**Kick-off: mobile mast inspection robot**

Our maintenance workshop will build about 20 of these a year for our own switch halls and outdoor yards. Today two people work from a platform to hold a measuring instrument against the underside of overhead equipment. We want a walk-behind, battery-driven carrier with a mast, so that one person can do it from the floor. The equipment is dead and earthed during the work.

What it has to do:

- Contact faces lie between 2.7 m and 6 m above the floor. The machine drives in underneath them, lowered.
- It carries an instrument of 10 kg with four M6 fixings on a 160 mm circle, and touches the equipment without marking it.
- Once parked, it centres the instrument over at least 150 mm in each horizontal direction and turns it at least 150° each way.
- It stands safely with 100 N pushing sideways at the instrument, at any height. Working floors are level.
- It raises fully within 90 seconds.

Getting there:

- Gates are 1.1 m wide; parking bays are 1.3 m long.
- Duct covers limit the loaded machine to 500 kg.
- It drives at 3.5 km/h or more and climbs 5% ramps.
- The steering handle withstands 400 N. Letting go of it must brake the machine.

Supply and surroundings:

- 24 V on board, charged overnight from a 230 V socket.
- One charge covers an eight-hour shift with 20 lifts and 2 km of driving.
- Rain, dust and frost down to -15 °C.
- If power fails, the instrument stays up, and one person can bring it down from the floor.

This is a middle-priced machine: cost matters, but so does being able to repair it in our own workshop. Processes and suppliers are open.

**Design reasoning**

**What decides the design**

The worst case is the 100 N push at full height. My contact rim ends 6.80 m up, so the push gives 680 N m at the floor. About 70 kg of mast, head and slide standing 100 mm off centre adds 70 N m, which makes 750 N m. The second case is height: everything must fit under 2.7 m and still reach 6 m.

**Reaching 6 m from under 2.7 m**

1. *A telescopic mast.* A scissor lift in a 1.3 m bay has arms of about 1.1 m, so it needs six or seven pairs, each with joints that add play and weight. Nested tubes need only a 190 mm square foot.

2. *Five moving stages.* Three stages, with the touch probe above the rim right at 2.7 m, would end at about 5.9 m. Four at my stowed height reach 6.1 m. Five rise 845 to 904 mm each, 4.38 m in all, and take the rim from 2.42 to 6.80 m. The fifth stage buys 0.7 m for one more guide's play.

3. *Air lifts it.* One inlet feeds all stages through open pistons, so no stage needs a motor or rope. The smallest piston runs in a 54 mm bore: 0.9 × 0.15 MPa × 2,290 mm² = 309 N. It lifts a head allowed 15 kg with its cable and the reel's pull, the 10 kg instrument and 1.6 kg of tube and piston, together 261 N.

4. *Aluminium tubes, 100 down to 50 mm, with 3 mm walls.* The third moving tube is the most stressed: 297 N m / 10,100 mm³ = 29 MPa, before its keyway and holes. Even three times that at a notch, 87 MPa, stays below the roughly 170 MPa at which 6063-T6 yields. Stop sleeves at least 2.5 diameters long keep each stage's guides apart. Brass keys stop the tubes turning.

5. *Acetal guide bushes with 0.25 to 0.4 mm of play.* Cooling by 35 °C closes the largest on its tube by 90 × 87e-6 × 35 = 0.27 mm, which leaves 0.13 mm at -15 °C. The tube's tolerance and anodising can use that up, so each bush must be bored to its measured tube.

**Centring under the target**

6. *Two crossed slides under the mast.* At the head, the smallest piston would have to lift them, and it has only about 50 N to spare. At the foot they must carry the moment instead. Size 25 rails stand 340 mm apart on the upper slide, with blocks 210 mm apart. 600 N m / 0.21 m / 2 = 1.4 kN a block, against 26.5 kN.

7. *Ball screws 16 × 5 with braked steppers.* They give 900 N against the 100 N push plus friction. Travel is 170 mm sideways and 200 mm fore and aft.

8. *A geared head.* A 2.7 N m gear motor drives 18 teeth into 102, which gives about 14 N m after losses. Starting a 10 kg instrument takes under 1 N m. A crossed roller ring carries the dish, and a foam rim makes the contact.

**Standing still and driving**

9. *Jacks instead of a wider base.* On two front wheels and one drive wheel, the tipping line passes 150 mm from the middle. At 430 kg, without an instrument, that holds 4,218 N × 0.15 m = 630 N m, less than 750. Sprung castors steady the corners but yield. Two self-locking jacks make four rigid feet. The worst direction is then backward: 4,218 N × 0.258 m = 1,090 N m, if the centre of mass lies at mid-length. A jack sees at most about 1,290 N of weight plus 750 / 0.776 = 970 N, within its 2,500 N.

10. *One steered drive wheel.* It turns 90° each way, so the carrier can pivot about its front axle with one motor. With the instrument aboard, 440 kg in all, a 5% ramp needs 4,316 N × (0.05 + 0.02) = 302 N; the wheel gives 55 / 0.105 = 524 N. With about 1,400 N on the tyre, that asks for a friction of 0.22.

11. *A sprung tiller.* A gas spring lifts it when released. A switch at the hinge brakes up to 13° from upright and from 66° down. With 400 N straight down on the lowered grips, the column's weakest section, at its cable hole, sees 258 N m / 2,300 mm³ = 112 MPa in S235.

**Air and power that fail safely**

12. *Shut valves hold the mast up.* A button valve in the rear wall lowers it without power, and a 3 mm choke in the foot slows it if the hose bursts. Relief valves open at 0.2 MPa. Switches block driving with the mast up or a jack down. Jacks retracted under a raised mast would leave 630 N m against 750, so each has an input that must be live for it to retract. The switch that finds the mast lowered feeds both.

13. *Two 12 V, 100 Ah batteries.* Half their charge is 1,200 Wh. I estimate 640 Wh for electronics, 80 for lifts and 80 for driving.

14. *Cables follow the motion.* A spring reel pays out the head's cable. The mast's hose and leads climb a pipe through both slides and hang in a loop below. The drive's leads hang in another loop for the steering.

**Making 20 a year**

No piece earns a mould or press tool.

- Frame: 12 mm S235 plates and 40 mm square posts, laser-cut or sawn, then welded. Two 25 kg ballast plates lie low.
- Shell and doors: 2 and 1.5 mm DC01 sheet, laser-cut and bent, with corners rolled to a large radius.
- Slide plates: 15 mm aluminium. Rails, screw supports and motor bracket share one milling set-up, each located by one shoulder.
- Tubes: drawn, keyways milled, mouths chamfered for the seals, hard anodised.
- Pistons, collars, bushes and spindle: turned. Gears: hobbed.
- Stop sleeves: acetal sheet formed hot. Wipers: laser-cut rubber.
- Bought: wheel drive, wheels, castors, jacks, tiller head, gas spring, rails, screws, motors, bearings, valves, compressor, reel, cameras and drivers.

**Assembly**

1. Weld and coat the frame; fit wheels and castors.
2. Fit the steering housing, then the drive from below.
3. Fit ballast, batteries, air parts, reel, panel and jacks.
4. Lower the shell; fit tiller and service cover.
5. Build the lower slide, then the upper.
6. Bolt down the mast foot; insert tubes from largest to smallest, each with its key and collar.
7. Fit cameras and head; test for leaks, brakes, interlocks and tipping.

For service, the open doors lift off once their earth leads are undone, the batteries slide out over the right sill, and a rear cover opens onto the steering column's bolts.

**Check against the brief**

- Contact from 2.7 to 6 m: met, 2.42 to 6.80 m. The probe's tip stands at 2.55 m when lowered.
- 10 kg instrument on its M6 circle: 309 N of lift against 261 N; the guides' friction near full height is to be tested.
- Contact without marks: to be tested. The foam rim stands 33 mm above the instrument's pillars, and the probe 65 mm from their centre. A taller instrument would touch first, so its outline is to be asked for and the pillars, rim and probe matched to it.
- 100 N sideways: 1,090 against 750 N m on estimated masses; tipping to be tested.
- Centring 150 mm: met, about 165 and 195 mm between the limit switches. Turning 150°: met, 180° each way.
- Raising in 90 s: 19.4 litres swept, filled to 0.13 MPa, is about 45 litres of free air. At 40 l/min that takes 67 s; to be tested.
- Gates and bays: met, 915 mm over the latches and 1,163 mm with the tiller up.
- 500 kg loaded: 440 kg estimated; to be weighed.
- 3.5 km/h: met, 4.0. Ramp: met for pull, 524 against 302 N; wet grip of 0.22 to be tested, with softer castor springs if the wheel slips.
- 400 N on the handle: the column holds by calculation; the bought tiller head and its screws are to be tested.
- Braking on release: met, the gas spring lifts with 12.9 N m, about 11.4 at -15 °C, against the tiller's 8.6. 24 V: met.
- Shift: 800 of 1,200 Wh estimated; to be tested. Overnight charge at 15 A: met, half the charge takes 50 / 15 = 3.3 h before the slow finish.
- Rain and dust: to be tested. Frost: not met yet. Water in the air line can freeze in the choke or valves; a dryer or drain must be added.
- Power failure: held by trapped air, lowered by the button valve; leakage to be tested.
- Cost: not costed.

**Weak spots**

- The collars have no locks, so a stage that is part way out is springy. Most working heights leave one like that.
- Guide play lets the head move an estimated 15 mm each way, and the slim mast bends further under a push. The operator centres on the camera picture, not on a scale. The bending is still to be worked out and the buyer asked how steady the instrument must be; collar locks or thicker tubes would help.
- The tiller can cover the deck's stop knob, so the rear wall carries a second.
- Three coil leads end side by side on the control board, and only numbered sleeves tell them apart. This stays open until their plugs are keyed differently.

design.py (build123d, millimetres) builds the pieces and their assembly, and ends with product, the parts list, where each made piece names the folder of its shop programs. Its other words: bodies: what moves as one, the first standing still; joins: how the copies of a body hold; joints: a tree, each at 0 in the pose drawn; stops: copies that meet at the end of a range; loops: pins that close a linkage; couples: gears, screws, belts and cables; rolls: how it runs on the floor; cables: drawn only; order: each copy with the way it comes from, and how far; show: about six seconds of the product at work; along: threaded on before the wire is fixed; slings: cloth or cord fast to two bodies; carries: the load of its use; yearly: how many are made in a year; spec: the ratings, loads, sizes and flows of such a product; drives: what moves each axis; tools: tool points with their payload. Part 1 of 6:

FILE: design.py
"""Mobile mast inspection robot: a tiller-steered carrier, two crossed slides, a five-stage air mast and a turning head."""

import math
from collections import namedtuple

from build123d import *


# ---------------------------------------------------------------- standard sizes
G14, UNC = 13.16, 6.35  # pipe thread G1/4, camera thread 1/4-20
PITCH = {3: 0.5, 4: 0.7, 5: 0.8, 6: 1, 8: 1.25, 10: 1.5, 16: 2, G14: 1.337, UNC: 1.27}
CLEAR = {3: 3.4, 4: 4.5, 5: 5.5, 6: 6.6, 8: 9, 10: 11}
CAP_HEAD = {3: 5.5, 4: 7, 5: 8.5, 6: 10, 8: 13, 10: 16}  # ISO 4762
BUTTON_HEAD = {3: 5.7, 4: 7.6, 5: 9.5, 6: 10.5, UNC: 11.1}  # ISO 7380
LOCK_NUT = {4: (7, 3.2, 5), 5: (8, 4.7, 6.2), 8: (13, 6.8, 9.2), 16: (24, 14.8, 19.6)}  # ISO 7040: flats, hexagon, height
RIVET_NUT = (9, 12, 6.5)  # M6: hole, length as set, thread
COUNTERBORE = {5: (10, 5.5), 6: (11, 6.5), 8: (15, 8.5)}  # diameter, depth
SUNK_HEAD = 2.24  # ISO 10642, times the thread
CORD, CORD_GROOVE = 2.5, (2, 3.4)  # O-ring cord; its groove's depth and width
BREAK = 0.5  # lead-in chamfer
EDGE_BREAK = 0.4  # cut edges that a hand meets are chamfered by this or tumbled; drawn square
BEARING_FIT = 0.03  # interference of a pressed bearing ring

# ---------------------------------------------------------------- body
BODY_W, BODY_L, BODY_R, DECK_Z = 880, 1020, 160, 685
SHELL_T, SKIRT_T = 2, 4
SKIRT_Z, SHELL_Z, SHELL_GAP = 30, 100, 1  # the shell hangs on its deck, clear of the skirt
INNER_X, INNER_Y, INNER_R = BODY_W / 2 - SHELL_T, BODY_L / 2 - SHELL_T, BODY_R - SHELL_T
OPENING_L, OPENING_Z = 636, (140, 635)  # behind each door
DOOR_L, DOOR_H, DOOR_DEEP, DOOR_T, DOOR_Z, DOOR_GAP = 680, 544, 10, 1.5, 386, 0.2
DOOR_X = BODY_W / 2 + DOOR_GAP + DOOR_DEEP
DOOR_SEAL_W = 8
HINGE_X, HINGE_Y, HINGE_ZS = (BODY_W / 2 + DOOR_X) / 2, DOOR_L / 2 + 5, (200, 570)
HINGE_D, HINGE_HALF, HINGE_PIN = 9, 30, 5
LATCH_Y, LATCH_PEGS, LATCH_BARREL, LATCH_PLATE = -280, 76, 16, (28, 116, 3)
TONGUE_Z, TONGUE_T, TONGUE_L, TONGUE_W, TONGUE_RAMP = -(DOOR_X - INNER_X), 3, 55, 18, (10, 4)
DOOR_PEG, DOOR_PEG_Y, DOOR_PEG_GAP = (8, 20), 250, 2  # under the opening's edge, so that a shut door can't be lifted off
HATCH, HATCH_Z, HATCH_SCREWS = (124, 102), 172, (108, 86)
HATCH_FRAME, HATCH_WINDOW = (150, 128, 4), (92, 70)
VENT, VENT_ROWS, VENT_X, VENT_Z = (110, 6, 16), 9, 210, 500  # length, width, pitch; in the rear wall
HOOD = (134, 170, 20)  # over each bank of vents, open below
REAR_Z, REAR_AERIAL, LOWERING_AT, LOWERING_L = 625, (48, 22), (-VENT_X, 330), 58  # fittings of the rear wall
COVER, COVER_Z, COVER_WINDOW, COVER_SCREWS = (240, 200), 430, (190, 150), (216, 176)  # over the steering head
INLET_AT, INLET_FLANGE, INLET_BODY = (-VENT_X, REAR_Z), (31, 36, 3), (27.1, 31.6, 24)  # mains inlet IEC 60320 C14, above the vents
INLET_BOOT, RUBBER_T = 44, 1.5
EARTH_STUD, WALL_EARTH, DOOR_EARTH = (5, 10, 1), (-150, REAR_Z), (298, 560)
STOP_AT, BUTTON_AT, GAUGE_AT = (-312, 434), (335, -361), (293, -370)
PANEL_HOLE, ROSETTE_D, KNOB_D, KNOB_H = 22, 66, 36, 59
GAUGE, GAUGE_BODY = (22, 52, 1.5), (17, 46, 22)

# ---------------------------------------------------------------- frame
PLATE_T, FLOOR_Z = 12, 38
FLOOR_TOP, TOP_Z = FLOOR_Z + PLATE_T, DECK_Z - SHELL_T - PLATE_T
POST, POST_WALL, POST_X, POST_YS = 40, 3, 290, (-270, 230)
TOP_PLATE = (660, 620)
FRAME_Y = sum(POST_YS) / 2
TAB, TAB_Y, TAB_SCREW_Z = (40, 88, 5), 200, 126
WHEEL_D, WHEEL_W, WHEEL_HUB, WHEEL_X, WHEEL_Y = 160, 50, 60, 335, -385
AXLE_D, AXLE_HEAD, AXLE_FLATS, AXLE_THREAD, AXLE_SHIM = 20, (30, 10), (24, 8), (16, 26), 0.5  # the shims take up what the welding leaves
WHEEL_GAP = WHEEL_HUB + 2 * AXLE_SHIM
WHEEL_BOX, WHEEL_BOX_R = (172, 116), 60  # inside the mudguard
CASTOR_X, CASTOR_Y, CASTOR_H, CASTOR_D, CASTOR_TRAIL = 300, 378, 150, 100, 36
CASTOR_PLATE, CASTOR_HOLES, CASTOR_ROOM = (85, 100, 4), (60, 80), 186
ARCH_SPAN, ARCH_W, ARCH_T, ARCH_R = 196, 100, 8, 12
JACK_AT, JACK, JACK_FLANGE, JACK_HOLES, JACK_ROD, JACK_FOOT, JACK_STROKE = (388, 258), (46, 230), (68, 68, 8), (52, 52), 28, (44, 8), 40
BATTERY, BATTERY_GAP, BATTERY_PLAY = (330, 172, 215), 10, 3
BATTERY_PITCH = BATTERY[1] + BATTERY_GAP
BALLAST, BALLAST_PLATES, BALLAST_SCREWS = (430, 370, 20), 2, (390, BATTERY_PITCH)
BALLAST_TOP = FLOOR_TOP + BALLAST_PLATES * BALLAST[2]
TRAY_Z, TRAY_T, TRAY_LIP, TRAY_XS = OPENING_Z[0], 2, 30, (-BALLAST[0] / 2, 430)  # the batteries slide out over the right door's sill
RUNNER, RUNNER_WALL = (30, TRAY_Z - BALLAST_TOP), 3
BATTERY_Z, ROD_X, ROD_L = TRAY_Z + TRAY_T, 188, 300
BATTERY_BAR = (410, 40, 20, 3)  # channel: length, width, height, wall
BATTERY_TOP = BATTERY_Z + BATTERY[2]
POLE_X, POLE_Y, POLE_H, POLE_CAP, POLE_LEAD = 130, 45, 14, (30, 24), 14

# ---------------------------------------------------------------- drive and steering
STEER_Y, STEER_RANGE = 370, 90
DRIVE_D, DRIVE_W, DRIVE_TOP, DRIVE_ROOM = 210, 70, 228, 286
DRIVE_PCD, DRIVE_PILOT, DRIVE_PLATE = 80, (40, 4), (110, 14)
GUARD_W, GUARD_T, GUARD_GAP, GUARD_ZS, GUARD_SCREW_X = 80, 2, 10, (208, 160, 60), 32  # it keeps the motor's leads off the tyre at full lock
LUG_R, LUG_D, STOP_D, STOP_L = 95, 20, 16, 42
BRIDGE, BRIDGE_Z, BRIDGE_CHEEK_X = (344, 190), 256, 156
BRIDGE_TOP = BRIDGE_Z + PLATE_T
TAPER = (40, 68, 19, 14.5)  # bearing 32008: bore, outside, width, cup width
HOUSING_H, HOUSING_D, HOUSING_PILOT, HOUSING_FLANGE, HOUSING_PCD, HOUSING_BORE = 130, 82, 80, (124, 12), 104, 60
CUP_ZS = (27, 110)  # the cups' shoulders above the housing's foot
SPINDLE_FLANGE, SPINDLE_NECK, SPINDLE_SEAL = (100, 14), 50, 7
CONE_ZS = (BRIDGE_Z + CUP_ZS[0] - TAPER[2], BRIDGE_Z + CUP_ZS[1] + TAPER[2])
SPINDLE_Z, SPIGOT_L, RAIN_CAP, RAIN_CAP_T = 400, 54, (92, 85, 26), 4  # the cap: outside, inside, height
COLUMN_D, COLUMN_WALL, COLUMN_Z, COLUMN_TOP = 42, 4, SPINDLE_Z + RAIN_CAP_T, 835
COLUMN_BOLT_ZS, COLUMN_CABLE_ZS, LEAD_HOLE = (14, 36), (160, 390), 20
COLUMN_HOLE = 52

# ---------------------------------------------------------------- tiller
PIVOT_Y, PIVOT_Z, TILLER_RANGE = 615, 785, 80  # the tiller keeps a finger's gap of 25 from the stop knob
YOKE_W, YOKE_T, YOKE_TOP, YOKE_BELOW, YOKE_TAIL, YOKE_NOSE = 80, 4, 45, 45, 28, 20  # about the pivot
YOKE_WEB = (YOKE_W - 2 * YOKE_T, 2 * YOKE_TAIL, 6)  # the yoke's second hold on the column
STEM, STEM_WALL, STEM_R, STEM_Z, STEM_L = (70, 40), 3, 6, 25, 230
CHEEK_T, CHEEK_R, CHEEK_TONGUE = 6, 17, (27, 55)
CHEEK_X = STEM[0] / 2 - STEM_WALL
PIN_D, PIN_HEAD, PIN_GROOVE, BUSH_D, BUSH_FLANGE = 12, (18, 3), (9, 1.2), 16, (24, 3.5)  # the flanges leave 1 of end play in the bent yoke
LEVER_R, NOSE_AT, NOSE_R = 35, -45, 6
LEVER_Y, LEVER_Z = LEVER_R * math.sin(math.radians(TILLER_RANGE / 2)), -LEVER_R * math.cos(math.radians(TILLER_RANGE / 2))
GAS_L, GAS_TUBE, GAS_ROD, GAS_EYE, GAS_PIN, DOWEL_HOLE = 235, (18, 142), 8, (16, 10), 8, 7.98
SPACER_D, SPACER_PLAY = 13, 0.2
TILLER_SENSOR_AT, TILLER_SENSOR_GAP, LOBE_R = (-25, -34), 2, 10  # at full lock the switch passes under the saddle
GRIP_Z, GRIP_BODY, GRIP_SOCKET, GRIP_SCREW_ZS = 996, (94, 66, 238), 44, (14, 32)
GRIP_LOOP = [(40, 196), (90, 196), (135, 193), (172, 177), (185, 143), (175, 97), (147, 60), (100, 46), (40, 44)]
GRIP_LOBE = [(0, 30), (60, 30), (108, 52), (110, 124), (76, 144), (50, 174), (0, 174)]
GRIP_D, HORN, HORN_Z, PAD_H, WING_Z = 31, (62, 36), 194, 24, 208
LOCK_Z, LOCK_D, KEY_BOW, KEY_BLADE = 140, 18, 22, (8, 28)

# ---------------------------------------------------------------- slides; u runs along a slide, v across, w up from its bed
TABLE_Y, TABLE_T = -10, 15
SHIM, SHIM_V, TABLE_HOLES = (56, 92, 3), 220, (426, 380)  # the bed stands on four pads, so that it doesn't take the welded frame's shape
RAIL, RAIL_WAIST, RAIL_PITCH, RAIL_SCREWS, RAIL_SINK, RAIL_SEAT = (590, 23, 22), 16.6, 60, 10, 9, 2  # profile rail 25
SEAT_ROOM = 0.3  # rails, screw supports and motor bracket are tightened against one flank of their seats; the other stands off by this
GUIDE, GUIDE_STEEL, GUIDE_GAP, GUIDE_HOLES = (84, 48, 40), 58, 6.5, 35
RISER, RISER_SINK = (50, 18), 8.5
RISER_W = GUIDE[2] - RAIL_SEAT
ROOM = RISER_W + RISER[1]  # free height between two plates
BED_Z = DECK_Z + SHIM[2] + TABLE_T
Slide = namedtuple("Slide", "frame length width rail_v guide_u screw_v carried riser_us pleats apron travel")
LOWER = Slide(Pos(0, TABLE_Y, BED_Z), 640, 524, 232, 153, -120, 410, (-110, -65, 65, 110), 9, 13, 85)  # at the end of its travel a cover has 3 a pleat
UPPER = Slide(Pos(0, TABLE_Y, BED_Z + ROOM + TABLE_T) * Rot(0, 0, 90), 650, LOWER.carried, 170, 105, 0, 296, (-60, -20, 20, 60), 14, 2, 100)
SLIDES = (LOWER, UPPER)
TABLE_Z = BED_Z + 2 * (ROOM + TABLE_T)
SUPPORT_SEAT, SUPPORT_SEAT_US = 1, (-204, 157)  # milled with the rails' seats and the motor's pocket: they line up screw, motor and rails
SCREW_W, SCREW_D, SCREW_LEAD, SCREW_U, SCREW_L = 25 - SUPPORT_SEAT, 16, 5, 120, 300  # ball screw 16 x 5
JOURNAL, SCREW_END, SCREW_TAIL = (12, 36), (10, 15), (10, 11)
BALL_NUT, BALL_NUT_FLANGE, BALL_NUT_PCD, NUT_U = (28, 40), (48, 10, 40), 38, -15
NUT_SEAT = BALL_NUT[0] + 0.5  # the nut finds the screw's line before its flange is tightened
NUT_HOUSING, NUT_HOUSING_W, NUT_HOUSING_SCREWS = (40, 124), 3, (20, 80)
SUPPORT, SUPPORT_FOOT, SUPPORT_HOLES = (60, 43), 32.5, 46  # supports BK12 and BF12
FIXED_US, FLOATING_US, FIXED_HOLES = (122, 147), (-194, -174), 13
MOTOR_U, NEMA, NEMA_L, NEMA_HOLES, NEMA_PILOT, NEMA_SHAFT = 195, 56.4, 111, 47.14, 38.1, (8, 21)  # NEMA 23
BRACKET, BRACKET_SCREW_V, BRACKET_NOTCH = (12, 84, 59), 35, (26, 4)  # the notch lets a key reach the coupling's screw
POCKET_L, POCKET_DEEP = 137, 5  # the motor's
COUPLING, COUPLING_U = (25, 30), 157.5
STOP_BLOCK, STOP_V, STOP_SCREWS, BUFFER, BUFFER_W, SENSOR_W = (16, 40, 45), -54, 26, (15, 10), 14, 33
SENSOR, SENSOR_BACK = (8, 36), 3  # inductive switch M8 x 1
END_BLOCK, END_BLOCK_SCREWS = (22, 30, 30), 17
END_T, FRAME_T, FRAME_LEG, FRAME_SCREW_VS, FRAME_SCREW_W = 2, 1.5, 12, (-150, 0, 150), 61
BELLOWS_H, PLEAT, BELLOWS_FLANGE, FABRIC, BELLOWS_INSET = 75, 13, 9, 0.4, 1
CLIP, CLIP_INSET = (12, 3.8, 0.8), 16  # width, leg, thickness
WAY, WAY_V = (434, 234), 50  # cable way through the lower bed, the deck and the frame
SLOT, SLOT_X = (WAY[1], 56), 110  # two cable ways through the saddle
HEAD_CABLE_X, FAIRLEAD = -108, (22, 18, 11, 4)  # flange, shank and bore diameters, flange height
FAIRLEAD_GROOVE = (17, 1.3)  # for a circlip DIN 471 18 x 1.2
LOOM_AT, LOOM_PIPE, LOOM_PIPE_TOP, PIPE_NUT = (114, WAY_V), (22, 25, 200), 7, (30, 4)  # it carries the mast's loom clear through both slides
LOOM = {"hose": (0, -4.7, 8), "scope": (4.2, 3.7, 6), "tilt": (-2.5, 6, 4), "stow": (-6.5, 1, 3)}  # place in the pipe and diameter
LOOM_TAB, LOOM_TAB_V, SADDLE_TAB_X = (56, 64, 6), -170, -250  # the fixed ends of the two hanging loops
BED_LEADS, SADDLE_LEADS = (262, -20), (-52, 125)  # where each slide's own leads go down
POINTER, POINTER_AT, POINTER_SCREWS = (50, 28, 2), (193, -279), 14
WAY_R, TRIM_T, TRIM_LIP = 20, 2, 6  # rubber trim of the cable ways
TILT_BOX, TILT_AT, TILT_PLUG = (56, 70, 34), (-160, -42), (18, 20, 12)  # its plug: x, z, length

# ---------------------------------------------------------------- mast
FOOT, FOOT_SCREWS = (190, 10), (78, 36)
FOOT_Z = TABLE_Z + FOOT[1]
SOCKET_D, SOCKET_H, GUSSET_T, GUSSET_R, GUSSET_TOP, GUSSET_TOE = 112, 92, 8, 122, 20, 16
SOCKET_ANGLES, SOCKET_SCREW_Z, SOCKET_SET_Z = (-112.5, -22.5, 67.5, 157.5), 15, 76
PORT_Z, PORT_HOLE, PLUG_H, PLUG_RING_Z, AIR_BORE = 37, 15, 62, 52, 12
CHOKE_D = 3  # in the base plug: it lets the mast down slowly if the hose bursts
TUBE_DS, TUBE_WALL = (100, 90, 80, 70, 60, 50), 3
STAGES = range(1, len(TUBE_DS))
COLLAR_DS, COLLAR_Z, COLLAR_PITCH, COLLAR_H = (136, 132, 122, 112, 102), 1996, 51, 32
COLLAR_GRIP, COLLAR_LIP, COLLAR_TOP, COLLAR_NECK = 24, 4, 45, 5
COLLAR_ANGLES, FIRST_COLLAR_ANGLES, FIRST_COLLAR_ZS = (45, 135, 225, 315), range(35, 360, 60), (7, 17)
KEY, KEY_ANGLE, KEY_IN, KEY_SLOT, KEY_PLAY = (6, 6, 20), 90, 1.6, 6.4, 0.02  # parallel key DIN 6885 B, its depth in the tube, its slot in the bush, its play a side in the collar
WIPER_Z, WIPER_T, WIPER_W, WIPER_GRIP = 47, 2, 3, 0.2
WEEP_D, WEEP_ANGLE, MOUTH = 3, KEY_ANGLE + 20, 1.2  # a tube's drain, and the lead-in for the seals at both its ends
MAGNET, MAGNET_R, REED = (15, 10), 20.5, (12, 7, 28)  # the reed switch finds the innermost piston only when all stages are down
REED_BELOW, LAST_AIR_BORE = 18, 8  # the reed lies where the magnet's field runs along it; the air bore leaves a wall behind the magnet
KEYWAY, BUSH_WALL, BAND_PLAY = (6.1, 1.8), 2.5, 0.1
BUSH_Z, GUIDE_PLAYS = COLLAR_GRIP + COLLAR_LIP + 0.5, (0.4, 0.35, 0.3, 0.3, 0.25)  # the acetal bushes stay free on their tubes in frost
BEAD_HS, BEAD_W, BEAD_RAMP, BEAD_GROOVE = (0.5, 0.45, 0.4, 0.35, 0.3), 3.8, 2.5, (4, 0.7)  # a bush's bead snaps into its collar, and the tube keeps it there
COLLAR_DOG, DOG_HOLE = 4, 4.2  # a collar screw tightens on the tube's outside, and its dog ends flush with the bore
PISTON_Z, PISTON_PITCH, PISTON_H, PISTON_SPIGOT = FOOT_Z + PLUG_H + 3, 60, 30, 28
SEAL_GROOVE, BAND_GROOVE = (4, 7.5, 5), (16, 10, 1.6)  # start, width, depth
PISTON_ANGLES, PISTON_PIN_Z, PISTON_RING_Z, PIN_HOLE = (30, 150, 270), 8, 19, 6.2
SLEEVE_LS, SLEEVE_T, SLEEVE_GAP = (225, 200, 175, 150, 130), 1.5, 50  # stop sleeves of 2.5 diameters, their gap in degrees
TOP_RING, TOP_FLANGE, TOP_SPIGOT, TOP_PILOT, TOP_PCD = (84, 13), (105, 16), 36, (30, 4), 84
TOP_RING_Z = COLLAR_Z + len(COLLAR_DS) * COLLAR_PITCH
BAND, BAND_Z = (108, 82), 1721
CLAMP, CLAMP_GAP, CLAMP_CAP, CLAMP_SCREW_X, CLAMP_SCREW_ZS = (124, 60, 84), 1, (5, 15), 55.5, (-31.5, -10.5, 10.5, 31.5)
CLAMP_ZS = (1243, 1672, 1951)
MAST_PLATE = (140, 514, 4)
SCOPE_AT, SCOPE_Z, SCOPE, SCOPE_SCREW_X, SCOPE_SCREW_ZS = (116, -44), 1918, (40, 148), 80, (10, 36, 72)
SCOPE_BRACKET, SCOPE_BRACKET_Y, SCOPE_BRACKET_SCREW = (38, 140, 3), -28, (-48, 21)
EYE_WIRE, EYE_R, EYE_TIP, EYE_THREAD, EYE_Z, EYE_COLLARS = 4, 15, 47, 22, 18, (2, 4)
CABLE_STOP, CABLE_STOP_GAP = (36, 16), 6
P_CLIP = (6, 1.2, 10, 11.5)  # cable, band's thickness and width, cable to screw

# ---------------------------------------------------------------- head; heights from the underside of its deck
HEAD_OFFSET, HEAD_Z = -65, TOP_RING_Z + TOP_RING[1] + TOP_FLANGE[1]
HEAD_DECK, DRUM_D, DRUM_T = (324, 8), 318, 3
LOWER_BAND, UPPER_BAND = (53, 28), (55, 19)  # height, and window in degrees
BAND_HOLE, BAND_HOLE_ANGLE, BAND_HOLE_ZS = 5, 3.5, (28, 42)  # beside each band's window
PEDESTAL, PEDESTAL_PILOT, PEDESTAL_BORE, PEDESTAL_RIM, PEDESTAL_RECESS = (128, 8), (28, 4), 20, 2, (90, 2)
SLEW, SLEW_SPLIT, SLEW_PCDS, SLEW_HOLES, SLEW_SINK = (55, 120, 15), 85, (65, 105), 8, (9.5, 5.4)  # crossed roller bearing RU85
SLEW_Z = HEAD_DECK[1] + PEDESTAL[1]
MODULE, WHEEL_TEETH, PINION_TEETH, BACKLASH = 2, 102, 18, 0.1
GEAR_T, GEAR_BOSS, GEAR_PILOT, GEAR_BORE, PILLAR_R, PILLAR_H = 12, (77, 1), 3, 44, 80, 30  # four more pillars in the dish take the user's instrument
GEAR_Z = SLEW_Z + SLEW[2] + GEAR_BOSS[1]
PINION_Z, PINION_HUB, PINION_T = 10, (22, 21), 14
GEARMOTOR, GEARMOTOR_ANGLE, GEARMOTOR_PCD, GEARMOTOR_PILOT, GEARMOTOR_SHAFT = (42, 122), -72, 35, 25, (8, 30)
ENCODER_HS = (22, 20)
DISC_Z, DISC_T, DISC_PROFILE, DISC_R = GEAR_Z + GEAR_T + PILLAR_H, 2, [(0, 1), (150, 1), (173, 25), (173, 48)], 8
DRAIN = (9, 12, 136)  # a pipe takes the dish's water through the bearing and out below the head
RIM, RIM_Z = (163, 186, 36), 29  # inner and outer radius, height
PROBE_H, PROBE_CAP, PROBE_HOLE = 190, (30, 9), 12.5
ARM_T, ARM_ROOT, ARM_SCREWS = 3, -137, (28, -145)
CAMERA_ARM, SENSOR_ARM = (72, 36, -260), (48, 20, -244)  # width at the root and the tip, the tip's y
CAMERA, CAMERA_Y, CAMERA_STEM, LENS_D = (70, 40, 76), -230, (30, 24), 56
GIMBAL_BASE, GIMBAL_ARM, GIMBAL_PIN, CAMERA_FOOT = 12, (4, 16), 8, (44, 24, 10)
RANGER, RANGER_Y = (22, 36, 22), -222
ANTENNA, ANTENNA_Z, ANTENNA_ANGLE, ANTENNA_TILT, ANTENNA_STUD = (82, 30, 15), -45, 160, 10, 8
HEAD_PLUG = (16, 72)

# ---------------------------------------------------------------- air and electrics
COMPRESSOR_AT, COMPRESSOR_FEET, COMPRESSOR_FOOT = (140, -300), (150, 100), (22, 16)
MANIFOLD, MANIFOLD_AT, GALLERY_Z, GALLERY_D, MANIFOLD_PORT_XS, MANIFOLD_SCREWS = (152, 40, 50), (-100, -440), 28, 8, (-48, -16, 16, 48), (64, 13)
VALVE_L, NIPPLE = 44, 9
REEL_V, REEL_Z, REEL, REEL_HUB, REEL_SCREWS = -75, 520, (230, 70), 60, ((-80, 60), (-20, 60))
PANEL, PANEL_T, PANEL_Z, PANEL_SCREW_Y = (580, 480), 6, 405, 200  # aluminium: it cools the drivers
PANEL_WAYS, PANEL_WAY_D = ((-10, -150), (-88, 125), (96, 125), (-48, -205)), 36
Unit = namedtuple("Unit", "at size fins studs ways")  # its terminals are studs on top, and a strip along its upper edge
UNITS = {
    "Traction controller": Unit((-165, -150), (150, 110, 48), 9, 5, 8), "Charger": Unit((135, -150), (200, 110, 58), 14, 0, 6),
    "Contactor": Unit((-205, -25), (56, 50, 60), 0, 2, 2), "Main fuse": Unit((-95, -25), (76, 40, 26), 0, 3, 6),
    "Drive fuses": Unit((-30, 36), (76, 40, 26), 0, 2, 6), "Horn": Unit((190, 205), (44, 44, 30), 0, 0, 2),
    "Compressor relay": Unit((10, -25), (30, 30, 40), 0, 0, 4), "Safety relay": Unit((100, -20), (45, 80, 80), 0, 0, 8),
    "Converter": Unit((200, -20), (70, 58, 32), 6, 0, 4), "Slide driver": Unit((-190, 80), (106, 70, 34), 8, 0, 16),
    "Radio link": Unit((190, 125), (96, 76, 28), 0, 0, 6), "Isolator": Unit((-28, -85), (56, 56, 40), 0, 2, 0)}
STUD_D, STUD_H, STRIP_H, STRIP_PITCH = 14, 10, 8, 5.08  # a stud is drawn with its rubber boot
LANE, LOW_LANE, BEHIND_PANEL = 108, 72, 60  # where the wiring runs, from the panel's face
DRIVER_PITCH, LUG = 92, (14, 3)
BOARD_T, BOARD_R, BOARD_INSET, STANDOFF_H = 2, 3, 5, 10
CONTROL_BOARD, CONTROL_BOARD_AT = (120, 100), (4, 125)
HEAD_BOARD, HEAD_BOARD_AT = (104, 70), (-66, -52)
CONTROL_PLUGS = {"supply": (-44, -43), "bus": (-29, -43), "tiller": (-5, -43), "safety": (16, -43), "radio": (31, -43), "stow": (43, -43), "horn": (50, -28),
                 "left jack": (47, 4), "right jack": (47, 18), "compressor": (-44, 43), "supply valve": (-32, 43), "vent valve": (-20, 43), "traction": (-6, -33),
                 "pressure": (24, 43), "mast": (40, 43)}
HEAD_PLUGS = {"mast": (-30, -28), "probe": (32, -28), "range": (8, 28), "camera": (-12, 28), "motor": (30, 28)}
EARTH_AT, WIRE_HOLES, WIRE_HOLE = (225, -72), ((-124, 15), (-50, -118)), 10

UP, DOWN = (Align.CENTER, Align.CENTER, Align.MIN), (Align.CENTER, Align.CENTER, Align.MAX)
CUT = Mode.SUBTRACT
FLIP, ALONG_X, BACK_X = Rot(180, 0, 0), Rot(0, 90, 0), Rot(0, -90, 0)


# ================================================================ places and features
def both(v):
    return -v, v


def grid(xs, ys, z=0):
    return [Pos(x, y, z) for x in xs for y in ys]


def corners(size, z=0, at=(0, 0)):
    return [Pos(*at) * p for p in grid(both(size[0] / 2), both(size[1] / 2), z)]


def ring(pcd, count, z=0, start=0):
    return [Rot(0, 0, start + 360 * k / count) * Pos(pcd / 2, 0, z) for k in range(count)]


def radial(r, z, angles):
    """Places on a round wall, looking outward."""
    return [Rot(0, 0, a) * Pos(r, 0, z) * ALONG_X for a in angles]


def facing(point, way, across=None):
    return Plane(point, x_dir=across, z_dir=way).location


def within(frames, places):
    return [f * p for f in ([frames] if isinstance(frames, Location) else frames) for p in places]


def lifted(places, by):
    return [p * Pos(0, 0, by) for p in places]


def put(places, piece):
    return [p * piece for p in places]


def core(size):
    """Tap drill."""
    return 11.8 if size == G14 else round(size - PITCH[size] + 0.01, 1)


def block(xs, ys, zs, mode=Mode.ADD):
    with Locations((sum(xs) / 2, sum(ys) / 2, sum(zs) / 2)):
        Box(abs(xs[1] - xs[0]), abs(ys[1] - ys[0]), abs(zs[1] - zs[0]), mode=mode)


def boss(places, d, height):
    with Locations(*places):
        Cylinder(d / 2, height, align=UP)


def drill(places, d, depth, point=False):
    with Locations(*places):
        Cylinder(d / 2, depth, align=DOWN, mode=CUT)
    if point:
        with Locations(*lifted(places, -depth)):
            Cone(0, d / 2, d / 2 / math.tan(math.radians(59)), align=DOWN, mode=CUT)


def tap(places, size, depth):
    """A blind thread, drilled three pitches deeper."""
    drill(places, core(size), depth + 3 * PITCH[size], point=True)
    drill(places, size, depth)


def counterbore(places, size, depth):
    drill(places, CLEAR[size], depth)
    drill(places, *COUNTERBORE[size])


def outline(points, plane=Plane.XY, radius=0):
    with BuildSketch(plane) as sketch:
        Polygon(*points, align=None)
        if radius:
            fillet(sketch.vertices(), radius)
    return sketch.sketch


def rounded(size, radius, plane=Plane.XY, at=(0, 0)):
    with BuildSketch(plane) as sketch:
        with Locations(at):
            RectangleRounded(size[0], size[1], radius)
    return sketch.sketch


def window(xs, ys, radius, z):
    return rounded((xs[1] - xs[0], ys[1] - ys[0]), radius, Plane.XY.offset(z), (sum(xs) / 2, sum(ys) / 2))


def hexagon(flats, z=0):
    with BuildSketch(Plane.XY.offset(z)) as sketch:
        RegularPolygon(flats / 2, 6, major_radius=False)
    return sketch.sketch


def spun(points, mode=Mode.ADD):
    """Turns a half section of (radius, height) points about z."""
    revolve(outline(points, Plane.XZ), Axis.Z, mode=mode)


def bent(points, t, r, plane=Plane.XY):
    """The section of a bent sheet about its middle line; r is the inner radius."""
    line = [Vector(*p) for p in points]
    ways = [(b - a).normalized() for a, b in zip(line, line[1:])]
    pairs = list(zip([ways[0], *ways], [*ways, ways[-1]]))
    sides = [Vector(-(a + b).Y, (a + b).X) * (t / 2 / (1 + a.dot(b))) for a, b in pairs]
    with BuildSketch(plane) as sketch:
        Polygon(*[p - s for p, s in zip(line, sides)], *[p + s for p, s in zip(line, sides)][::-1], align=None)
        for p, s, (a, b) in list(zip(line, sides, pairs))[1:-1]:
            inward = s if a.cross(b).Z > 0 else -s
            fillet(sketch.vertices().sort_by_distance(p + inward)[0], r)
            fillet(sketch.vertices().sort_by_distance(p - inward)[0], r + t)
    return sketch.sketch


def channel(width, height, t, r, plane):
    """A U with its back on the plane's x axis and its legs toward +y; outside sizes."""
    x = (width - t) / 2
    return bent([(-x, height), (-x, t / 2), (x, t / 2), (x, height)], t, r, plane)


def sleeve_profile(bore, d, height, c=BREAK):
    return [(bore / 2 + c, 0), (d / 2 - c, 0), (d / 2, c), (d / 2, height - c), (d / 2 - c, height), (bore / 2 + c, height), (bore / 2, height - c), (bore / 2, c)]


def groove(r, start, width, depth):
    return [(r, start), (r - depth, start), (r - depth, start + width), (r, start + width)]


def make_turned(profile):
    with BuildPart() as piece:
        spun(profile)
    return piece.part


def make_ring(bore, d, height):
    with BuildPart() as piece:
        Cylinder(d / 2, height, align=UP)
        Cylinder(bore / 2, height, align=UP, mode=CUT)
    return piece.part


# ================================================================ standard parts
def make_cap_screw(d, length):
    with BuildPart() as screw:
        r, c = CAP_HEAD[d] / 2, min(0.12 * d, 0.6)
        spun([(0, -length), (d / 2 - c, -length), (d / 2, c - length), (d / 2, 0), (r, 0), (r, 0.9 * d), (r - 0.1 * d, d), (0, d)])
        extrude(hexagon(0.8 * d, d), -0.55 * d, mode=CUT)
    return screw.part


def make_button_screw(d, length):
    with BuildPart() as screw:
        r, h = BUTTON_HEAD[d] / 2, 0.55 * d
        with BuildSketch(Plane.XZ):
            with BuildLine():
                Polyline((0.4 * r, h), (0, h), (0, -length), (d / 2, -length), (d / 2, 0), (r, 0), (r, 0.15 * h))
                RadiusArc((r, 0.15 * h), (0.4 * r, h), -r)
            make_face()
        revolve(axis=Axis.Z)
        extrude(hexagon(0.6 * d, h), -0.6 * h, mode=CUT)
    return screw.part


def make_sunk_screw(d, length):
    with BuildPart() as screw:
        r = SUNK_HEAD * d / 2
        spun([(0, -length), (d / 2, -length), (d / 2, d / 2 - r), (r, 0), (0, 0)])
        extrude(hexagon(0.65 * d), -0.4 * d, mode=CUT)
    return screw.part


def make_set_screw(d, length, dog=0):
    with BuildPart() as screw:
        tip = [(dog / 2, -length), (dog / 2, d / 2 - length), (d / 2, d / 2 - length)] if dog else [(0.4 * d, -length), (d / 2, 0.1 * d - length)]
        spun([(0, -length), *tip, (d / 2, 0), (0, 0)])
        extrude(hexagon(d / 2), -0.4 * min(length, d), mode=CUT)
    return screw.part


def make_nut(d, flats, height):
    with BuildPart() as nut:
        extrude(hexagon(flats), height)
        Cylinder(d / 2, height, align=UP, mode=CUT)
    return nut.part


def make_lock_nut(d):
    flats, high, height = LOCK_NUT[d]
    with BuildPart() as nut:
        extrude(hexagon(flats), high)
        Cylinder(0.46 * flats, height, align=UP)
        Cylinder(d / 2, height, align=UP, mode=CUT)
    return nut.part


def make_rivet_nut():
    # as set, flush with the wall, without the collar that folds up behind it
    hole, length, threaded = RIVET_NUT
    return make_turned([(3, -length), (hole / 2 - BREAK, -length), (hole / 2, BREAK - length), (hole / 2, 0), (3.6, 0), (3.6, threaded - length), (3, threaded - length)])


def make_rod(d, length, align=UP):
    with BuildPart() as rod:
        Cylinder(d / 2, length, align=align)
    return rod.part


def make_standoff(d, flats, height, stud):
    with BuildPart() as post:
        extrude(hexagon(flats), height)
        Cylinder(d / 2, stud, align=DOWN)
        drill([Pos(0, 0, height)], d, 2.5 * d)
    return post.part


def make_o_ring(bore):
    with BuildPart() as seal:
        Torus((bore + CORD) / 2, CORD / 2)
    return seal.part


def make_grommet(bore, hole, sheet):
    lip = hole / 2 + 2.5
    return make_turned([(bore / 2, -2), (lip, -2), (lip, 0), (hole / 2, 0), (hole / 2, sheet), (lip, sheet), (lip - 1, sheet + 2.5), (bore / 2, sheet + 2.5)])


def make_sensor():
    with BuildPart() as sensor:
        Cylinder(SENSOR[0] / 2, SENSOR[1] - 6, align=UP)
        Cylinder(SENSOR[0] / 2 - 1, SENSOR[1], align=UP)
    return sensor.part


# ================================================================ frame, welded
WHEELS = [facing((s * WHEEL_X, WHEEL_Y, WHEEL_D / 2), (s, 0, 0)) for s in both(1)]
CASTORS = grid(both(CASTOR_X), [CASTOR_Y], CASTOR_H)
POSTS = grid(both(POST_X), POST_YS, FLOOR_TOP)
POST_NUTS = [facing((-POST / 2, 0, PANEL_Z - FLOOR_TOP + z), (-1, 0, 0)) for z in both(PANEL_SCREW_Y)]
STEER = Pos(0, STEER_Y, 0)
STOP_ANGLE = STEER_RANGE + 2 * math.degrees(math.asin((LUG_D + STOP_D) / 4 / LUG_R))
STEERING_STOPS = [Rot(0, 0, a) * Pos(0, LUG_R, 0) for a in both(STOP_ANGLE)]
SILL_SCREWS = [facing((s * BODY_W / 2, y, TAB_SCREW_Z), (s, 0, 0)) for s in both(1) for y in both(TAB_Y)]
TABLE_SCREWS = corners(TABLE_HOLES)
JACKS = grid(both(JACK_AT[0]), [JACK_AT[1]], FLOOR_TOP)
TOP_PLACE = Pos(0, TABLE_Y, TOP_Z)
REEL_SEAT = Pos(HEAD_CABLE_X, REEL_V) * Rot(0, 0, 90)
LOOM_TABS = within(TOP_PLACE * Pos(0, 0, LOOM_TAB[0] / 2 - LOOM_TAB[1]), [facing((LOOM_AT[0], LOOM_TAB_V, 0), (0, 1, 0), (-1, 0, 0)), facing((SADDLE_TAB_X, SADDLE_LEADS[1], 0), (1, 0, 0), (0, 1, 0))])
COMPRESSOR = Pos(*COMPRESSOR_AT, FLOOR_TOP)
VALVE_BLOCK = Pos(*MANIFOLD_AT, FLOOR_TOP)
MANIFOLD_HOLES = [Pos(s * MANIFOLD_SCREWS[0] / 2, s * MANIFOLD_SCREWS[1], MANIFOLD[2]) for s in both(1)]


def make_floor_plate():
    with BuildPart() as plate:
        extrude(rounded((2 * INNER_X, 2 * INNER_Y), INNER_R), PLATE_T)
        with BuildSketch():
            with Locations(*grid(both(WHEEL_X), [WHEEL_Y])):
                RectangleRounded(WHEEL_GAP, WHEEL_D + 10, 6)
            with Locations(*grid(both(CASTOR_X), [CASTOR_Y])):
                Circle(CASTOR_ROOM / 2)
            with Locations((0, STEER_Y + INNER_Y / 2)):
                SlotCenterToCenter(INNER_Y, DRIVE_ROOM, rotation=90)
        extrude(amount=PLATE_T, mode=CUT)
        drill(corners(BALLAST_SCREWS, PLATE_T, (0, FRAME_Y)), 10, PLATE_T)
        for jack in lifted(JACKS, -FLOOR_Z):
            drill([jack], JACK_FOOT[0] + 2, PLATE_T)
            drill(within(jack, corners(JACK_HOLES)), 8, PLATE_T)
        drill(corners(COMPRESSOR_FEET, PLATE_T, COMPRESSOR_AT), 6, PLATE_T)
        drill(within(Pos(*MANIFOLD_AT, PLATE_T - MANIFOLD[2]), MANIFOLD_HOLES), 6, PLATE_T)
    return plate.part


def wall_section(t):
    """Half of the body's outline, open toward +y."""
    x, y = INNER_X + t / 2, INNER_Y + t / 2
    return bent([(-x, 0), (-x, -y), (x, -y), (x, 0)], t, INNER_R)


def make_skirt():
    with BuildPart() as skirt:
        extrude(wall_section(SKIRT_T), SHELL_Z - SHELL_GAP - SKIRT_Z, dir=(0, 0, 1))
    return skirt.part


def make_sill_tab():
    with BuildPart() as tab:
        extrude(rounded(TAB, 3, at=(0, TAB[1] / 2 + FLOOR_TOP - TAB_SCREW_Z)), -TAB[2])
        drill([Pos()], 5, TAB[2])
    return tab.part


def box_section(size, wall, radius):
    with BuildSketch() as section:
        RectangleRounded(*size, radius)
        RectangleRounded(size[0] - 2 * wall, size[1] - 2 * wall, radius - wall, mode=CUT)
    return section.sketch


def make_post():
    with BuildPart() as post:
        extrude(box_section((POST, POST), POST_WALL, 2 * POST_WALL), TOP_Z - FLOOR_TOP)
        drill(POST_NUTS, RIVET_NUT[0], POST_WALL)
    return post.part


def make_top_plate():
    with BuildPart() as plate:
        extrude(rounded(TOP_PLATE, 20, at=(0, FRAME_Y - TABLE_Y)), PLATE_T)
        extrude(rounded(WAY, WAY_R, at=(0, WAY_V)), PLATE_T, mode=CUT)
        drill([Pos(*BED_LEADS, PLATE_T)], LEAD_HOLE, PLATE_T)
        drill(lifted(TABLE_SCREWS, PLATE_T), 10, PLATE_T)
        drill([REEL_SEAT * Pos(x, y, PLATE_T) for x, y in REEL_SCREWS], 8, PLATE_T)
    return plate.part


def make_loom_tab():
    width, height, t = LOOM_TAB
    with BuildPart() as tab:
        extrude(rounded(LOOM_TAB, 3, at=(0, (height - width) / 2)), t)
        drill([Pos(0, 0, t)], PANEL_WAY_D, t)
    return tab.part


def make_wheel_cheek():
    with BuildPart() as cheek:
        with BuildSketch(Plane.YZ) as side:
            with Locations((0, FLOOR_TOP - WHEEL_D / 2)):
                Rectangle(*WHEEL_BOX, align=(Align.CENTER, Align.MIN))
            fillet(side.vertices().group_by(Axis.Y)[-1], WHEEL_BOX_R)
        extrude(amount=PLATE_T / 2, both=True)
        drill([Pos(PLATE_T / 2, 0, 0) * ALONG_X], AXLE_D + 0.3, PLATE_T)
    return cheek.part


def make_mudguard():
    length, height = WHEEL_BOX[0] + 2 * SHELL_T, WHEEL_BOX[1] + SHELL_T
    with BuildPart() as guard:
        extrude(channel(length, height, SHELL_T, WHEEL_BOX_R, Plane((0, 0, height), (0, 1, 0), (-1, 0, 0))), (WHEEL_GAP + PLATE_T) / 2, both=True)
    return guard.part


def make_castor_arch():
    with BuildPart() as arch:
        section = channel(ARCH_SPAN + 2 * ARCH_T, CASTOR_H + ARCH_T - FLOOR_TOP, ARCH_T, ARCH_R, Plane((0, 0, ARCH_T), (0, 1, 0), (-1, 0, 0)))
        extrude(section, ARCH_W / 2, both=True)
        drill(corners(CASTOR_HOLES, ARCH_T), 8, ARCH_T)
    return arch.part


def make_bridge_cheek():
    with BuildPart() as cheek:
        size = (BRIDGE[1] - 20, BRIDGE_Z - FLOOR_TOP)
        extrude(rounded(size, 3, Plane.YZ, (0, size[1] / 2)), PLATE_T / 2, both=True)
        extrude(rounded((size[0] - 80, size[1] - 90), 20, Plane.YZ, (0, size[1] / 2)), PLATE_T / 2, both=True, mode=CUT)
    return cheek.part


def make_steering_bridge():
    with BuildPart() as bridge:
        extrude(rounded(BRIDGE, 10), PLATE_T)
        drill([Pos(0, 0, PLATE_T)], HOUSING_PILOT + 0.4, PLATE_T)
        drill(ring(HOUSING_PCD, 6, PLATE_T, 30), 8, PLATE_T)
        drill(lifted(STEERING_STOPS, PLATE_T), STOP_D + 0.4, PLATE_T)
    return bridge.part


def make_steering_stop():
    return make_rod(STOP_D, STOP_L)


# ================================================================ wheels
AXLE_GRIP = WHEEL_GAP + 2 * PLATE_T


def axle_profile():
    """From the head, whose face lies on z = 0, to the thread."""
    (head, high), (thread, length), r, shank = AXLE_HEAD, AXLE_THREAD, AXLE_D / 2 - 0.03, AXLE_GRIP - 1
    return [(0, -high), (head / 2 - 1, -high), (head / 2, 1 - high), (head / 2, 0), (r, 0), (r, shank - BREAK), (r - BREAK, shank),
            (thread / 2, shank), (thread / 2, shank + length - 1.5), (thread / 2 - 1.5, shank + length), (0, shank + length)]


def make_wheel_axle():
    (head, high), (flats, deep) = AXLE_HEAD, AXLE_FLATS
    with BuildPart() as axle:
        spun(axle_profile())
        for s in both(1):
            block(both(head), (s * flats / 2, s * head), (-high, deep - high), CUT)
    return axle.part


def make_tyre(d, width, thick):
    with BuildPart() as tyre:
        Cylinder(d / 2, width)
        fillet(tyre.edges().filter_by(GeomType.CIRCLE), 4)
        Cylinder(d / 2 - thick, width, mode=CUT)
    return tyre.part


def make_wheel_centre():
    with BuildPart() as centre:
        rim, w, hub = WHEEL_D / 2 - 10, WHEEL_W / 2, WHEEL_HUB / 2 - 1
        half = [(AXLE_D / 2 + 4.05, hub), (28.5, hub), (28.5, 3), (rim - 6, 3), (rim - 6, w), (rim, w)]
        spun(half + [(r, -z) for r, z in half[::-1]])
        with PolarLocations((rim + 22) / 2, 6):
            Box(rim - 30, 5, 0.7 * WHEEL_W)
    return centre.part


def make_castor_plate():
    with BuildPart() as plate:
        extrude(rounded(CASTOR_PLATE, 8), -CASTOR_PLATE[2])
        Cylinder(30, CASTOR_PLATE[2] + 6, align=DOWN)
        drill(corners(CASTOR_HOLES), CLEAR[8], CASTOR_PLATE[2])
    return plate.part


CASTOR_AXLE = Pos(0, CASTOR_TRAIL, CASTOR_D / 2 - CASTOR_H) * ALONG_X


def make_castor_fork():
    """Swivel head, sprung swing arms and axle."""
    with BuildPart() as fork:
        top, axle = -CASTOR_PLATE[2] - 6.1, CASTOR_D / 2 - CASTOR_H
        boss([Pos(0, 0, top) * FLIP], 60, 8)
        for x in both(20):
            leg = [(-28, top - 4), (-40, top - 48), (CASTOR_TRAIL - 6, axle - 14), (CASTOR_TRAIL + 14, axle - 6), (CASTOR_TRAIL + 12, axle + 30), (26, top - 4)]
            extrude(outline(leg, Plane.YZ.offset(x), 5), 1.5, both=True)
        boss([CASTOR_AXLE * Pos(0, 0, -22.5)], 10, 45)
        boss([Pos(-20, -14, top - 22) * ALONG_X], 24, 40)
    return fork.part


def make_castor_wheel():
    with BuildPart() as wheel:
        Cylinder(CASTOR_D / 2, 32)
        fillet(wheel.edges().filter_by(GeomType.CIRCLE), 5)
        Cylinder(14, 36.6)
        Cylinder(5.05, 40, mode=CUT)
    return wheel.part


def make_jack_case():
    """Flange, guide tube, gearbox and motor, in line."""
    d, height = JACK
    with BuildPart() as case:
        extrude(rounded(JACK_FLANGE, 8), JACK_FLANGE[2])
        spun([(0, 0), (d / 2, 0), *groove(d / 2, height / 2, 2, 1), (d / 2, height - 3), (d / 2 - 3, height), (0, height)])
        drill(corners(JACK_HOLES, JACK_FLANGE[2]), CLEAR[8], JACK_FLANGE[2])
        drill([FLIP], JACK_ROD + 0.1, height / 2)
    return case.part


def make_jack_ram():
    (foot, thick), low, r = JACK_FOOT, SKIRT_Z - FLOOR_TOP, JACK_ROD / 2
    return make_turned([(0, low), (foot / 2, low), (foot / 2, low + thick), (r, low + 2 * thick), (r, JACK[1] / 2), (0, JACK[1] / 2)])


# ================================================================ drive and steering
DRIVE_AXLE = Pos(0, 0, DRIVE_D / 2) * ALONG_X
DRIVE_SCREWS = ring(DRIVE_PCD, 6, DRIVE_TOP)
GUARD_SCREWS = [facing((x, -DRIVE_PLATE[0] / 2, DRIVE_TOP - DRIVE_PLATE[1] / 2), (0, -1, 0)) for x in both(GUARD_SCREW_X)]


def make_drive_case():
    """Fork, gearbox, motor and brake of the wheel drive."""
    with BuildPart() as case:
        side, under = DRIVE_W / 2 + 3, DRIVE_TOP - DRIVE_PLATE[1]
        extrude(rounded((2 * side + 32, DRIVE_PLATE[0]), 12, Plane.XY.offset(under)), DRIVE_PLATE[1])
        extrude(rounded((LUG_D + 10, LUG_R), 14, Plane.XY.offset(under), (0, LUG_R / 2 + 15)), DRIVE_PLATE[1])
        boss([Pos(0, LUG_R, DRIVE_TOP)], LUG_D, 22)
        for s in both(1):
            block((s * side, s * (side + 16)), both(42), (DRIVE_D / 2, under))
        boss([DRIVE_AXLE * Pos(0, 0, -side)], 50, 2 * side)
        boss([DRIVE_AXLE * Pos(0, 0, -side) * FLIP], 146, 30)
        boss([DRIVE_AXLE * Pos(0, 0, -side) * FLIP], 100, 46)
        boss([DRIVE_AXLE * Pos(0, 0, side)], 126, 64)
        boss([DRIVE_AXLE * Pos(0, 0, side)], 84, 88)
        boss([DRIVE_AXLE * Pos(0, 0, side + 22 + 8 * k) for k in range(5)], 134, 3)
        block((side + 20, side + 58), both(24), (DRIVE_D / 2 + 55, DRIVE_D / 2 + 84))
        drill(DRIVE_SCREWS, 8, 13)
        drill(GUARD_SCREWS, 5, 10)
        drill([Pos(0, 0, DRIVE_TOP)], DRIVE_PILOT[0], DRIVE_PILOT[1] + 1)
    return case.part


def make_tyre_guard():
    near, far, (upper, lower, foot) = -(DRIVE_PLATE[0] + GUARD_T) / 2, -(DRIVE_D + GUARD_T) / 2 - GUARD_GAP, GUARD_ZS
    with BuildPart() as guard:
        extrude(bent([(near, DRIVE_TOP), (near, upper), (far, lower), (far, foot)], GUARD_T, GUARD_T, Plane.YZ), GUARD_W / 2, both=True)
        drill(lifted(GUARD_SCREWS, GUARD_T), CLEAR[5], GUARD_T)
    return guard.part


def make_drive_hub():
    rim, w = DRIVE_D / 2 - 16, DRIVE_W / 2
    return make_turned([(25.05, -w - 2.8), (60, -w - 2.8), (62, -w), (rim, -w), (rim, w), (62, w), (60, w + 2.8), (25.05, w + 2.8)])

def spindle_profile():
    """From the flange's underside. The load turns with the spindle, so both cones slide on, as in a wheel hub; the nut on the thread M40 x 1.5 sets them."""
    (pilot, deep), (flange, thick), seat, spigot = DRIVE_PILOT, SPINDLE_FLANGE, TAPER[0] / 2 - 0.01, COLUMN_D / 2 - COLUMN_WALL - 0.2
    shoulder, end = CONE_ZS[0] - DRIVE_TOP, SPINDLE_Z - DRIVE_TOP
    return [(0, -deep), (pilot / 2 - 0.55, -deep), (pilot / 2 - 0.05, BREAK - deep), (pilot / 2 - 0.05, 0), (flange / 2 - BREAK, 0), (flange / 2, BREAK),
            (flange / 2, thick - BREAK), (flange / 2 - BREAK, thick), (SPINDLE_NECK / 2, thick), (SPINDLE_NECK / 2, shoulder - 1), (SPINDLE_NECK / 2 - 1, shoulder),
            (seat, shoulder), (seat, end - 1), (seat - 1, end), (spigot, end), (spigot, end + SPIGOT_L - 1), (spigot - 1, end + SPIGOT_L), (0, end + SPIGOT_L)]


COLUMN_BOLTS = [p for z in COLUMN_BOLT_ZS for p in radial(COLUMN_D / 2, z, [90])]
COLUMN_WAYS = [p for z, angle in zip(COLUMN_CABLE_ZS, both(90)) for p in radial(COLUMN_D / 2, z, [angle])]


def make_steering_spindle():
    with BuildPart() as spindle:
        spun(spindle_profile())
        drill(ring(DRIVE_PCD, 6, SPINDLE_FLANGE[1]), CLEAR[8], SPINDLE_FLANGE[1])
        drill(within(Pos(0, 0, COLUMN_Z - DRIVE_TOP), COLUMN_BOLTS), 8.2, COLUMN_D)
    return spindle.part


def housing_profile():
    pilot, (flange, thick), r, seat, bore, c = HOUSING_PILOT / 2, HOUSING_FLANGE, HOUSING_D / 2, (TAPER[1] - BEARING_FIT) / 2, HOUSING_BORE / 2, BREAK
    return [(seat + c, 0), (pilot - c, 0), (pilot, c), (pilot, PLATE_T), (flange / 2 - c, PLATE_T), (flange / 2, PLATE_T + c), (flange / 2, PLATE_T + thick - c),
            (flange / 2 - c, PLATE_T + thick), (r, PLATE_T + thick), (r, HOUSING_H - c), (r - c, HOUSING_H), (seat + c, HOUSING_H), (seat, HOUSING_H - c),
            (seat, CUP_ZS[1]), (bore, CUP_ZS[1]), (bore, CUP_ZS[0]), (seat, CUP_ZS[0]), (seat, c)]


HOUSING_SCREWS = ring(HOUSING_PCD, 6, PLATE_T + HOUSING_FLANGE[1], 30)
TAPERS = [STEER * Pos(0, 0, BRIDGE_Z + CUP_ZS[0]) * FLIP, STEER * Pos(0, 0, BRIDGE_Z + CUP_ZS[1])]


def make_steering_housing():
    with BuildPart() as housing:
        spun(housing_profile())
        drill(HOUSING_SCREWS, CLEAR[8], HOUSING_FLANGE[1])
    return housing.part


def make_taper_cup():
    return make_turned([(28.3, 0), (TAPER[1] / 2 - 1, 0), (TAPER[1] / 2, 1), (TAPER[1] / 2, TAPER[3]), (31.9, TAPER[3])])


def make_taper_cone():
    """Inner ring with its rollers as one band."""
    r = TAPER[0] / 2
    return make_turned([(r, 0), (23.5, 0), (23.5, 2), (28.75, 2), (31.85, TAPER[3]), (27, 16), (27, TAPER[2]), (r + 1, TAPER[2]), (r, TAPER[2] - 1)])


def make_spindle_nut():
    with BuildPart() as nut:
        spun([(TAPER[0] / 2, 0), (25, 0), (29, 2), (29, 9), (TAPER[0] / 2, 9)])
        with PolarLocations(29, 4):
            Box(5, 6, 9, align=UP, mode=CUT)
    return nut.part


def rain_cap_profile():
    """It lies between the spindle's shoulder and the column, and its skirt hangs over the housing."""
    (outer, inner, height), hole, top = RAIN_CAP, COLUMN_D / 2 - COLUMN_WALL - 0.23, RAIN_CAP_T
    return [(inner / 2, top - height), (outer / 2, top - height), (outer / 2, top - 3), (outer / 2 - 3, top), (hole, top), (hole, BREAK), (hole + BREAK, 0), (inner / 2, 0)]


def make_rain_cap():
    return make_turned(rain_cap_profile())


def make_steering_column():
    with BuildPart() as column:
        add(make_ring(COLUMN_D - 2 * COLUMN_WALL, COLUMN_D, COLUMN_TOP - COLUMN_Z))
        drill(COLUMN_BOLTS, 8.2, COLUMN_D)
        drill(COLUMN_WAYS, LEAD_HOLE, COLUMN_D / 2)
    return column.part


def make_column_plug():
    r, shank = COLUMN_D / 2, COLUMN_D / 2 - COLUMN_WALL + 0.4
    return make_turned([(0, 0), (shank - 2, 0), (shank - 2, -12), (shank - 1, -12), (shank, -10), (shank, 0), (r, 0), (r - 2, 3), (0, 4)])


def make_cable_bush(hole, wall=1.5):
    r = hole / 2
    return make_turned([(r - wall, -6), (r - 0.5, -6), (r + wall / 5, -5), (r + wall / 5, 0), (r + 2, 0), (r + 2, 1.5), (r - wall, 1.5)])


# ================================================================ tiller; its pieces lie about the pivot
PIVOT = Pos(0, PIVOT_Y, PIVOT_Z)
GRIP = Pos(0, PIVOT_Y, GRIP_Z)
GAS_FRONT, GAS_REAR = PIVOT * Pos(0, LEVER_Y - GAS_L, LEVER_Z), PIVOT * Pos(0, LEVER_Y, LEVER_Z)
GRIP_SCREWS = [facing((0, GRIP_BODY[1] / 2 - 5, z), (0, 1, 0)) for z in GRIP_SCREW_ZS]
STEM_NUTS = [facing((0, STEM[1] / 2, GRIP_Z - PIVOT_Z - STEM_Z + z), (0, 1, 0)) for z in GRIP_SCREW_ZS]


def make_tiller_yoke():
    with BuildPart() as yoke:
        column, side = STEER_Y - PIVOT_Y, YOKE_W / 2
        section = channel(YOKE_W, YOKE_TOP + YOKE_BELOW, YOKE_T, YOKE_T, Plane((0, column - YOKE_TAIL, YOKE_TOP), (1, 0, 0), (0, 1, 0)))
        extrude(section, YOKE_TAIL - column + YOKE_NOSE, dir=(0, 1, 0))
        stem, low = -STEM[1] / 2, YOKE_TOP - 4 * YOKE_T
        extrude(outline([(stem, YOKE_TOP), (stem, low), (YOKE_NOSE - 14, low), (YOKE_NOSE, low - 14), (YOKE_NOSE, YOKE_TOP)], Plane.YZ), side, both=True, mode=CUT)
        extrude(outline([(YOKE_NOSE, -12), (-8, -YOKE_BELOW), (YOKE_NOSE, -YOKE_BELOW)], Plane.YZ), side, both=True, mode=CUT)
        drill([Pos(0, column, YOKE_TOP)], COLUMN_D + 0.4, YOKE_T)
        drill([Pos(side, 0, 0) * ALONG_X], PIN_D + 0.1, YOKE_W)
        drill([Pos(side, LEVER_Y - GAS_L, LEVER_Z) * ALONG_X], DOWEL_HOLE, YOKE_W)
        drill([Pos(side, *TILLER_SENSOR_AT) * ALONG_X], SENSOR[0], YOKE_T)
    return yoke.part


def make_yoke_web():
    with BuildPart() as web:
        extrude(rounded(YOKE_WEB, 1), YOKE_WEB[2])
        drill([Pos(0, 0, YOKE_WEB[2])], COLUMN_D + 0.4, YOKE_WEB[2])
    return web.part


def make_tiller_cheek():
    """Its nose meets the yoke's back when the tiller is right down. The nose's lobe covers the tiller switch up to 13 degrees and the lever from 66 on: the two braking zones."""
    turn, high = math.radians(TILLER_RANGE), YOKE_TOP - YOKE_T - NOSE_R
    nose = Vector(NOSE_AT * math.cos(turn) - high * math.sin(turn), NOSE_AT * math.sin(turn) + high * math.cos(turn))
    with BuildPart() as cheek:
        with BuildSketch(Plane.YZ):
            Circle(CHEEK_R)
            for tip, r in ((nose, NOSE_R), (Vector(LEVER_Y, LEVER_Z), 10)):
                right, left = (tip.normalized().rotate(Axis.Z, a) for a in both(math.degrees(math.acos((CHEEK_R - r) / tip.length))))
                Polygon(right * CHEEK_R, tip + right * r, tip + left * r, left * CHEEK_R, align=None)
                with Locations(tip):
                    Circle(r)
            with Locations(TILLER_SENSOR_AT):
                Circle(LOBE_R)
            Rectangle(*CHEEK_TONGUE, align=(Align.CENTER, Align.MIN))
        extrude(amount=CHEEK_T / 2, both=True)
        drill([Pos(CHEEK_T / 2, 0, 0) * ALONG_X], BUSH_D, CHEEK_T)
        drill([Pos(CHEEK_T / 2, LEVER_Y, LEVER_Z) * ALONG_X], DOWEL_HOLE, CHEEK_T)
    return cheek.part


def make_tiller_stem():
    with BuildPart() as stem:
        extrude(box_section(STEM, STEM_WALL, STEM_R), STEM_L)
        drill(STEM_NUTS, RIVET_NUT[0], STEM_WALL)
    return stem.part


def tiller_bush_profile():
    bore, r, (flange, thick) = PIN_D / 2 + 0.03, BUSH_D / 2 + 0.02, BUSH_FLANGE
    return [(bore, -thick), (flange / 2, -thick), (flange / 2, 0), (r, 0), (r, CHEEK_T + 2 - BREAK), (r - BREAK, CHEEK_T + 2), (bore, CHEEK_T + 2)]


def make_tiller_bush():
    return make_turned(tiller_bush_profile())


def tiller_pin_profile():
    r, (head, high), (neck, width), end = PIN_D / 2 - 0.01, PIN_HEAD, PIN_GROOVE, YOKE_W + 5
    return [(0, -high), (head / 2, -high), (head / 2, 0), (r, 0), *groove(r, YOKE_W + 0.3, width, r - neck / 2), (r, end - 1), (r - 1, end), (0, end)]


def make_tiller_pin():
    return make_turned(tiller_pin_profile())


def make_e_clip():
    with BuildPart() as clip:
        add(make_ring(PIN_GROOVE[0], 18.5, 1.1))
        block((0, 10), both(0.42 * PIN_GROOVE[0]), (0, 1.1), CUT)
    return clip.part


def make_gas_end(way, d, length, bore=0):
    """An eye about x, with a tube or rod along y."""
    with BuildPart() as end:
        Cylinder(GAS_EYE[0] / 2, GAS_EYE[1], rotation=(0, 90, 0))
        block(both(GAS_EYE[1] / 2), (0, way * 21), both(4))
        boss([facing((0, way * 20, 0), (0, way, 0))], d, length - 20)
        if bore:
            drill([facing((0, way * length, 0), (0, way, 0))], bore, length - 25)
        Cylinder(GAS_PIN / 2 + 0.05, GAS_EYE[1], rotation=(0, 90, 0), mode=CUT)
    return end.part


def make_spacer(half):
    """Keeps a gas spring's eye in the middle of a fork of that half width."""
    return make_ring(GAS_PIN + SPACER_PLAY, SPACER_D, half - GAS_EYE[1] / 2 - 2 * SPACER_PLAY)
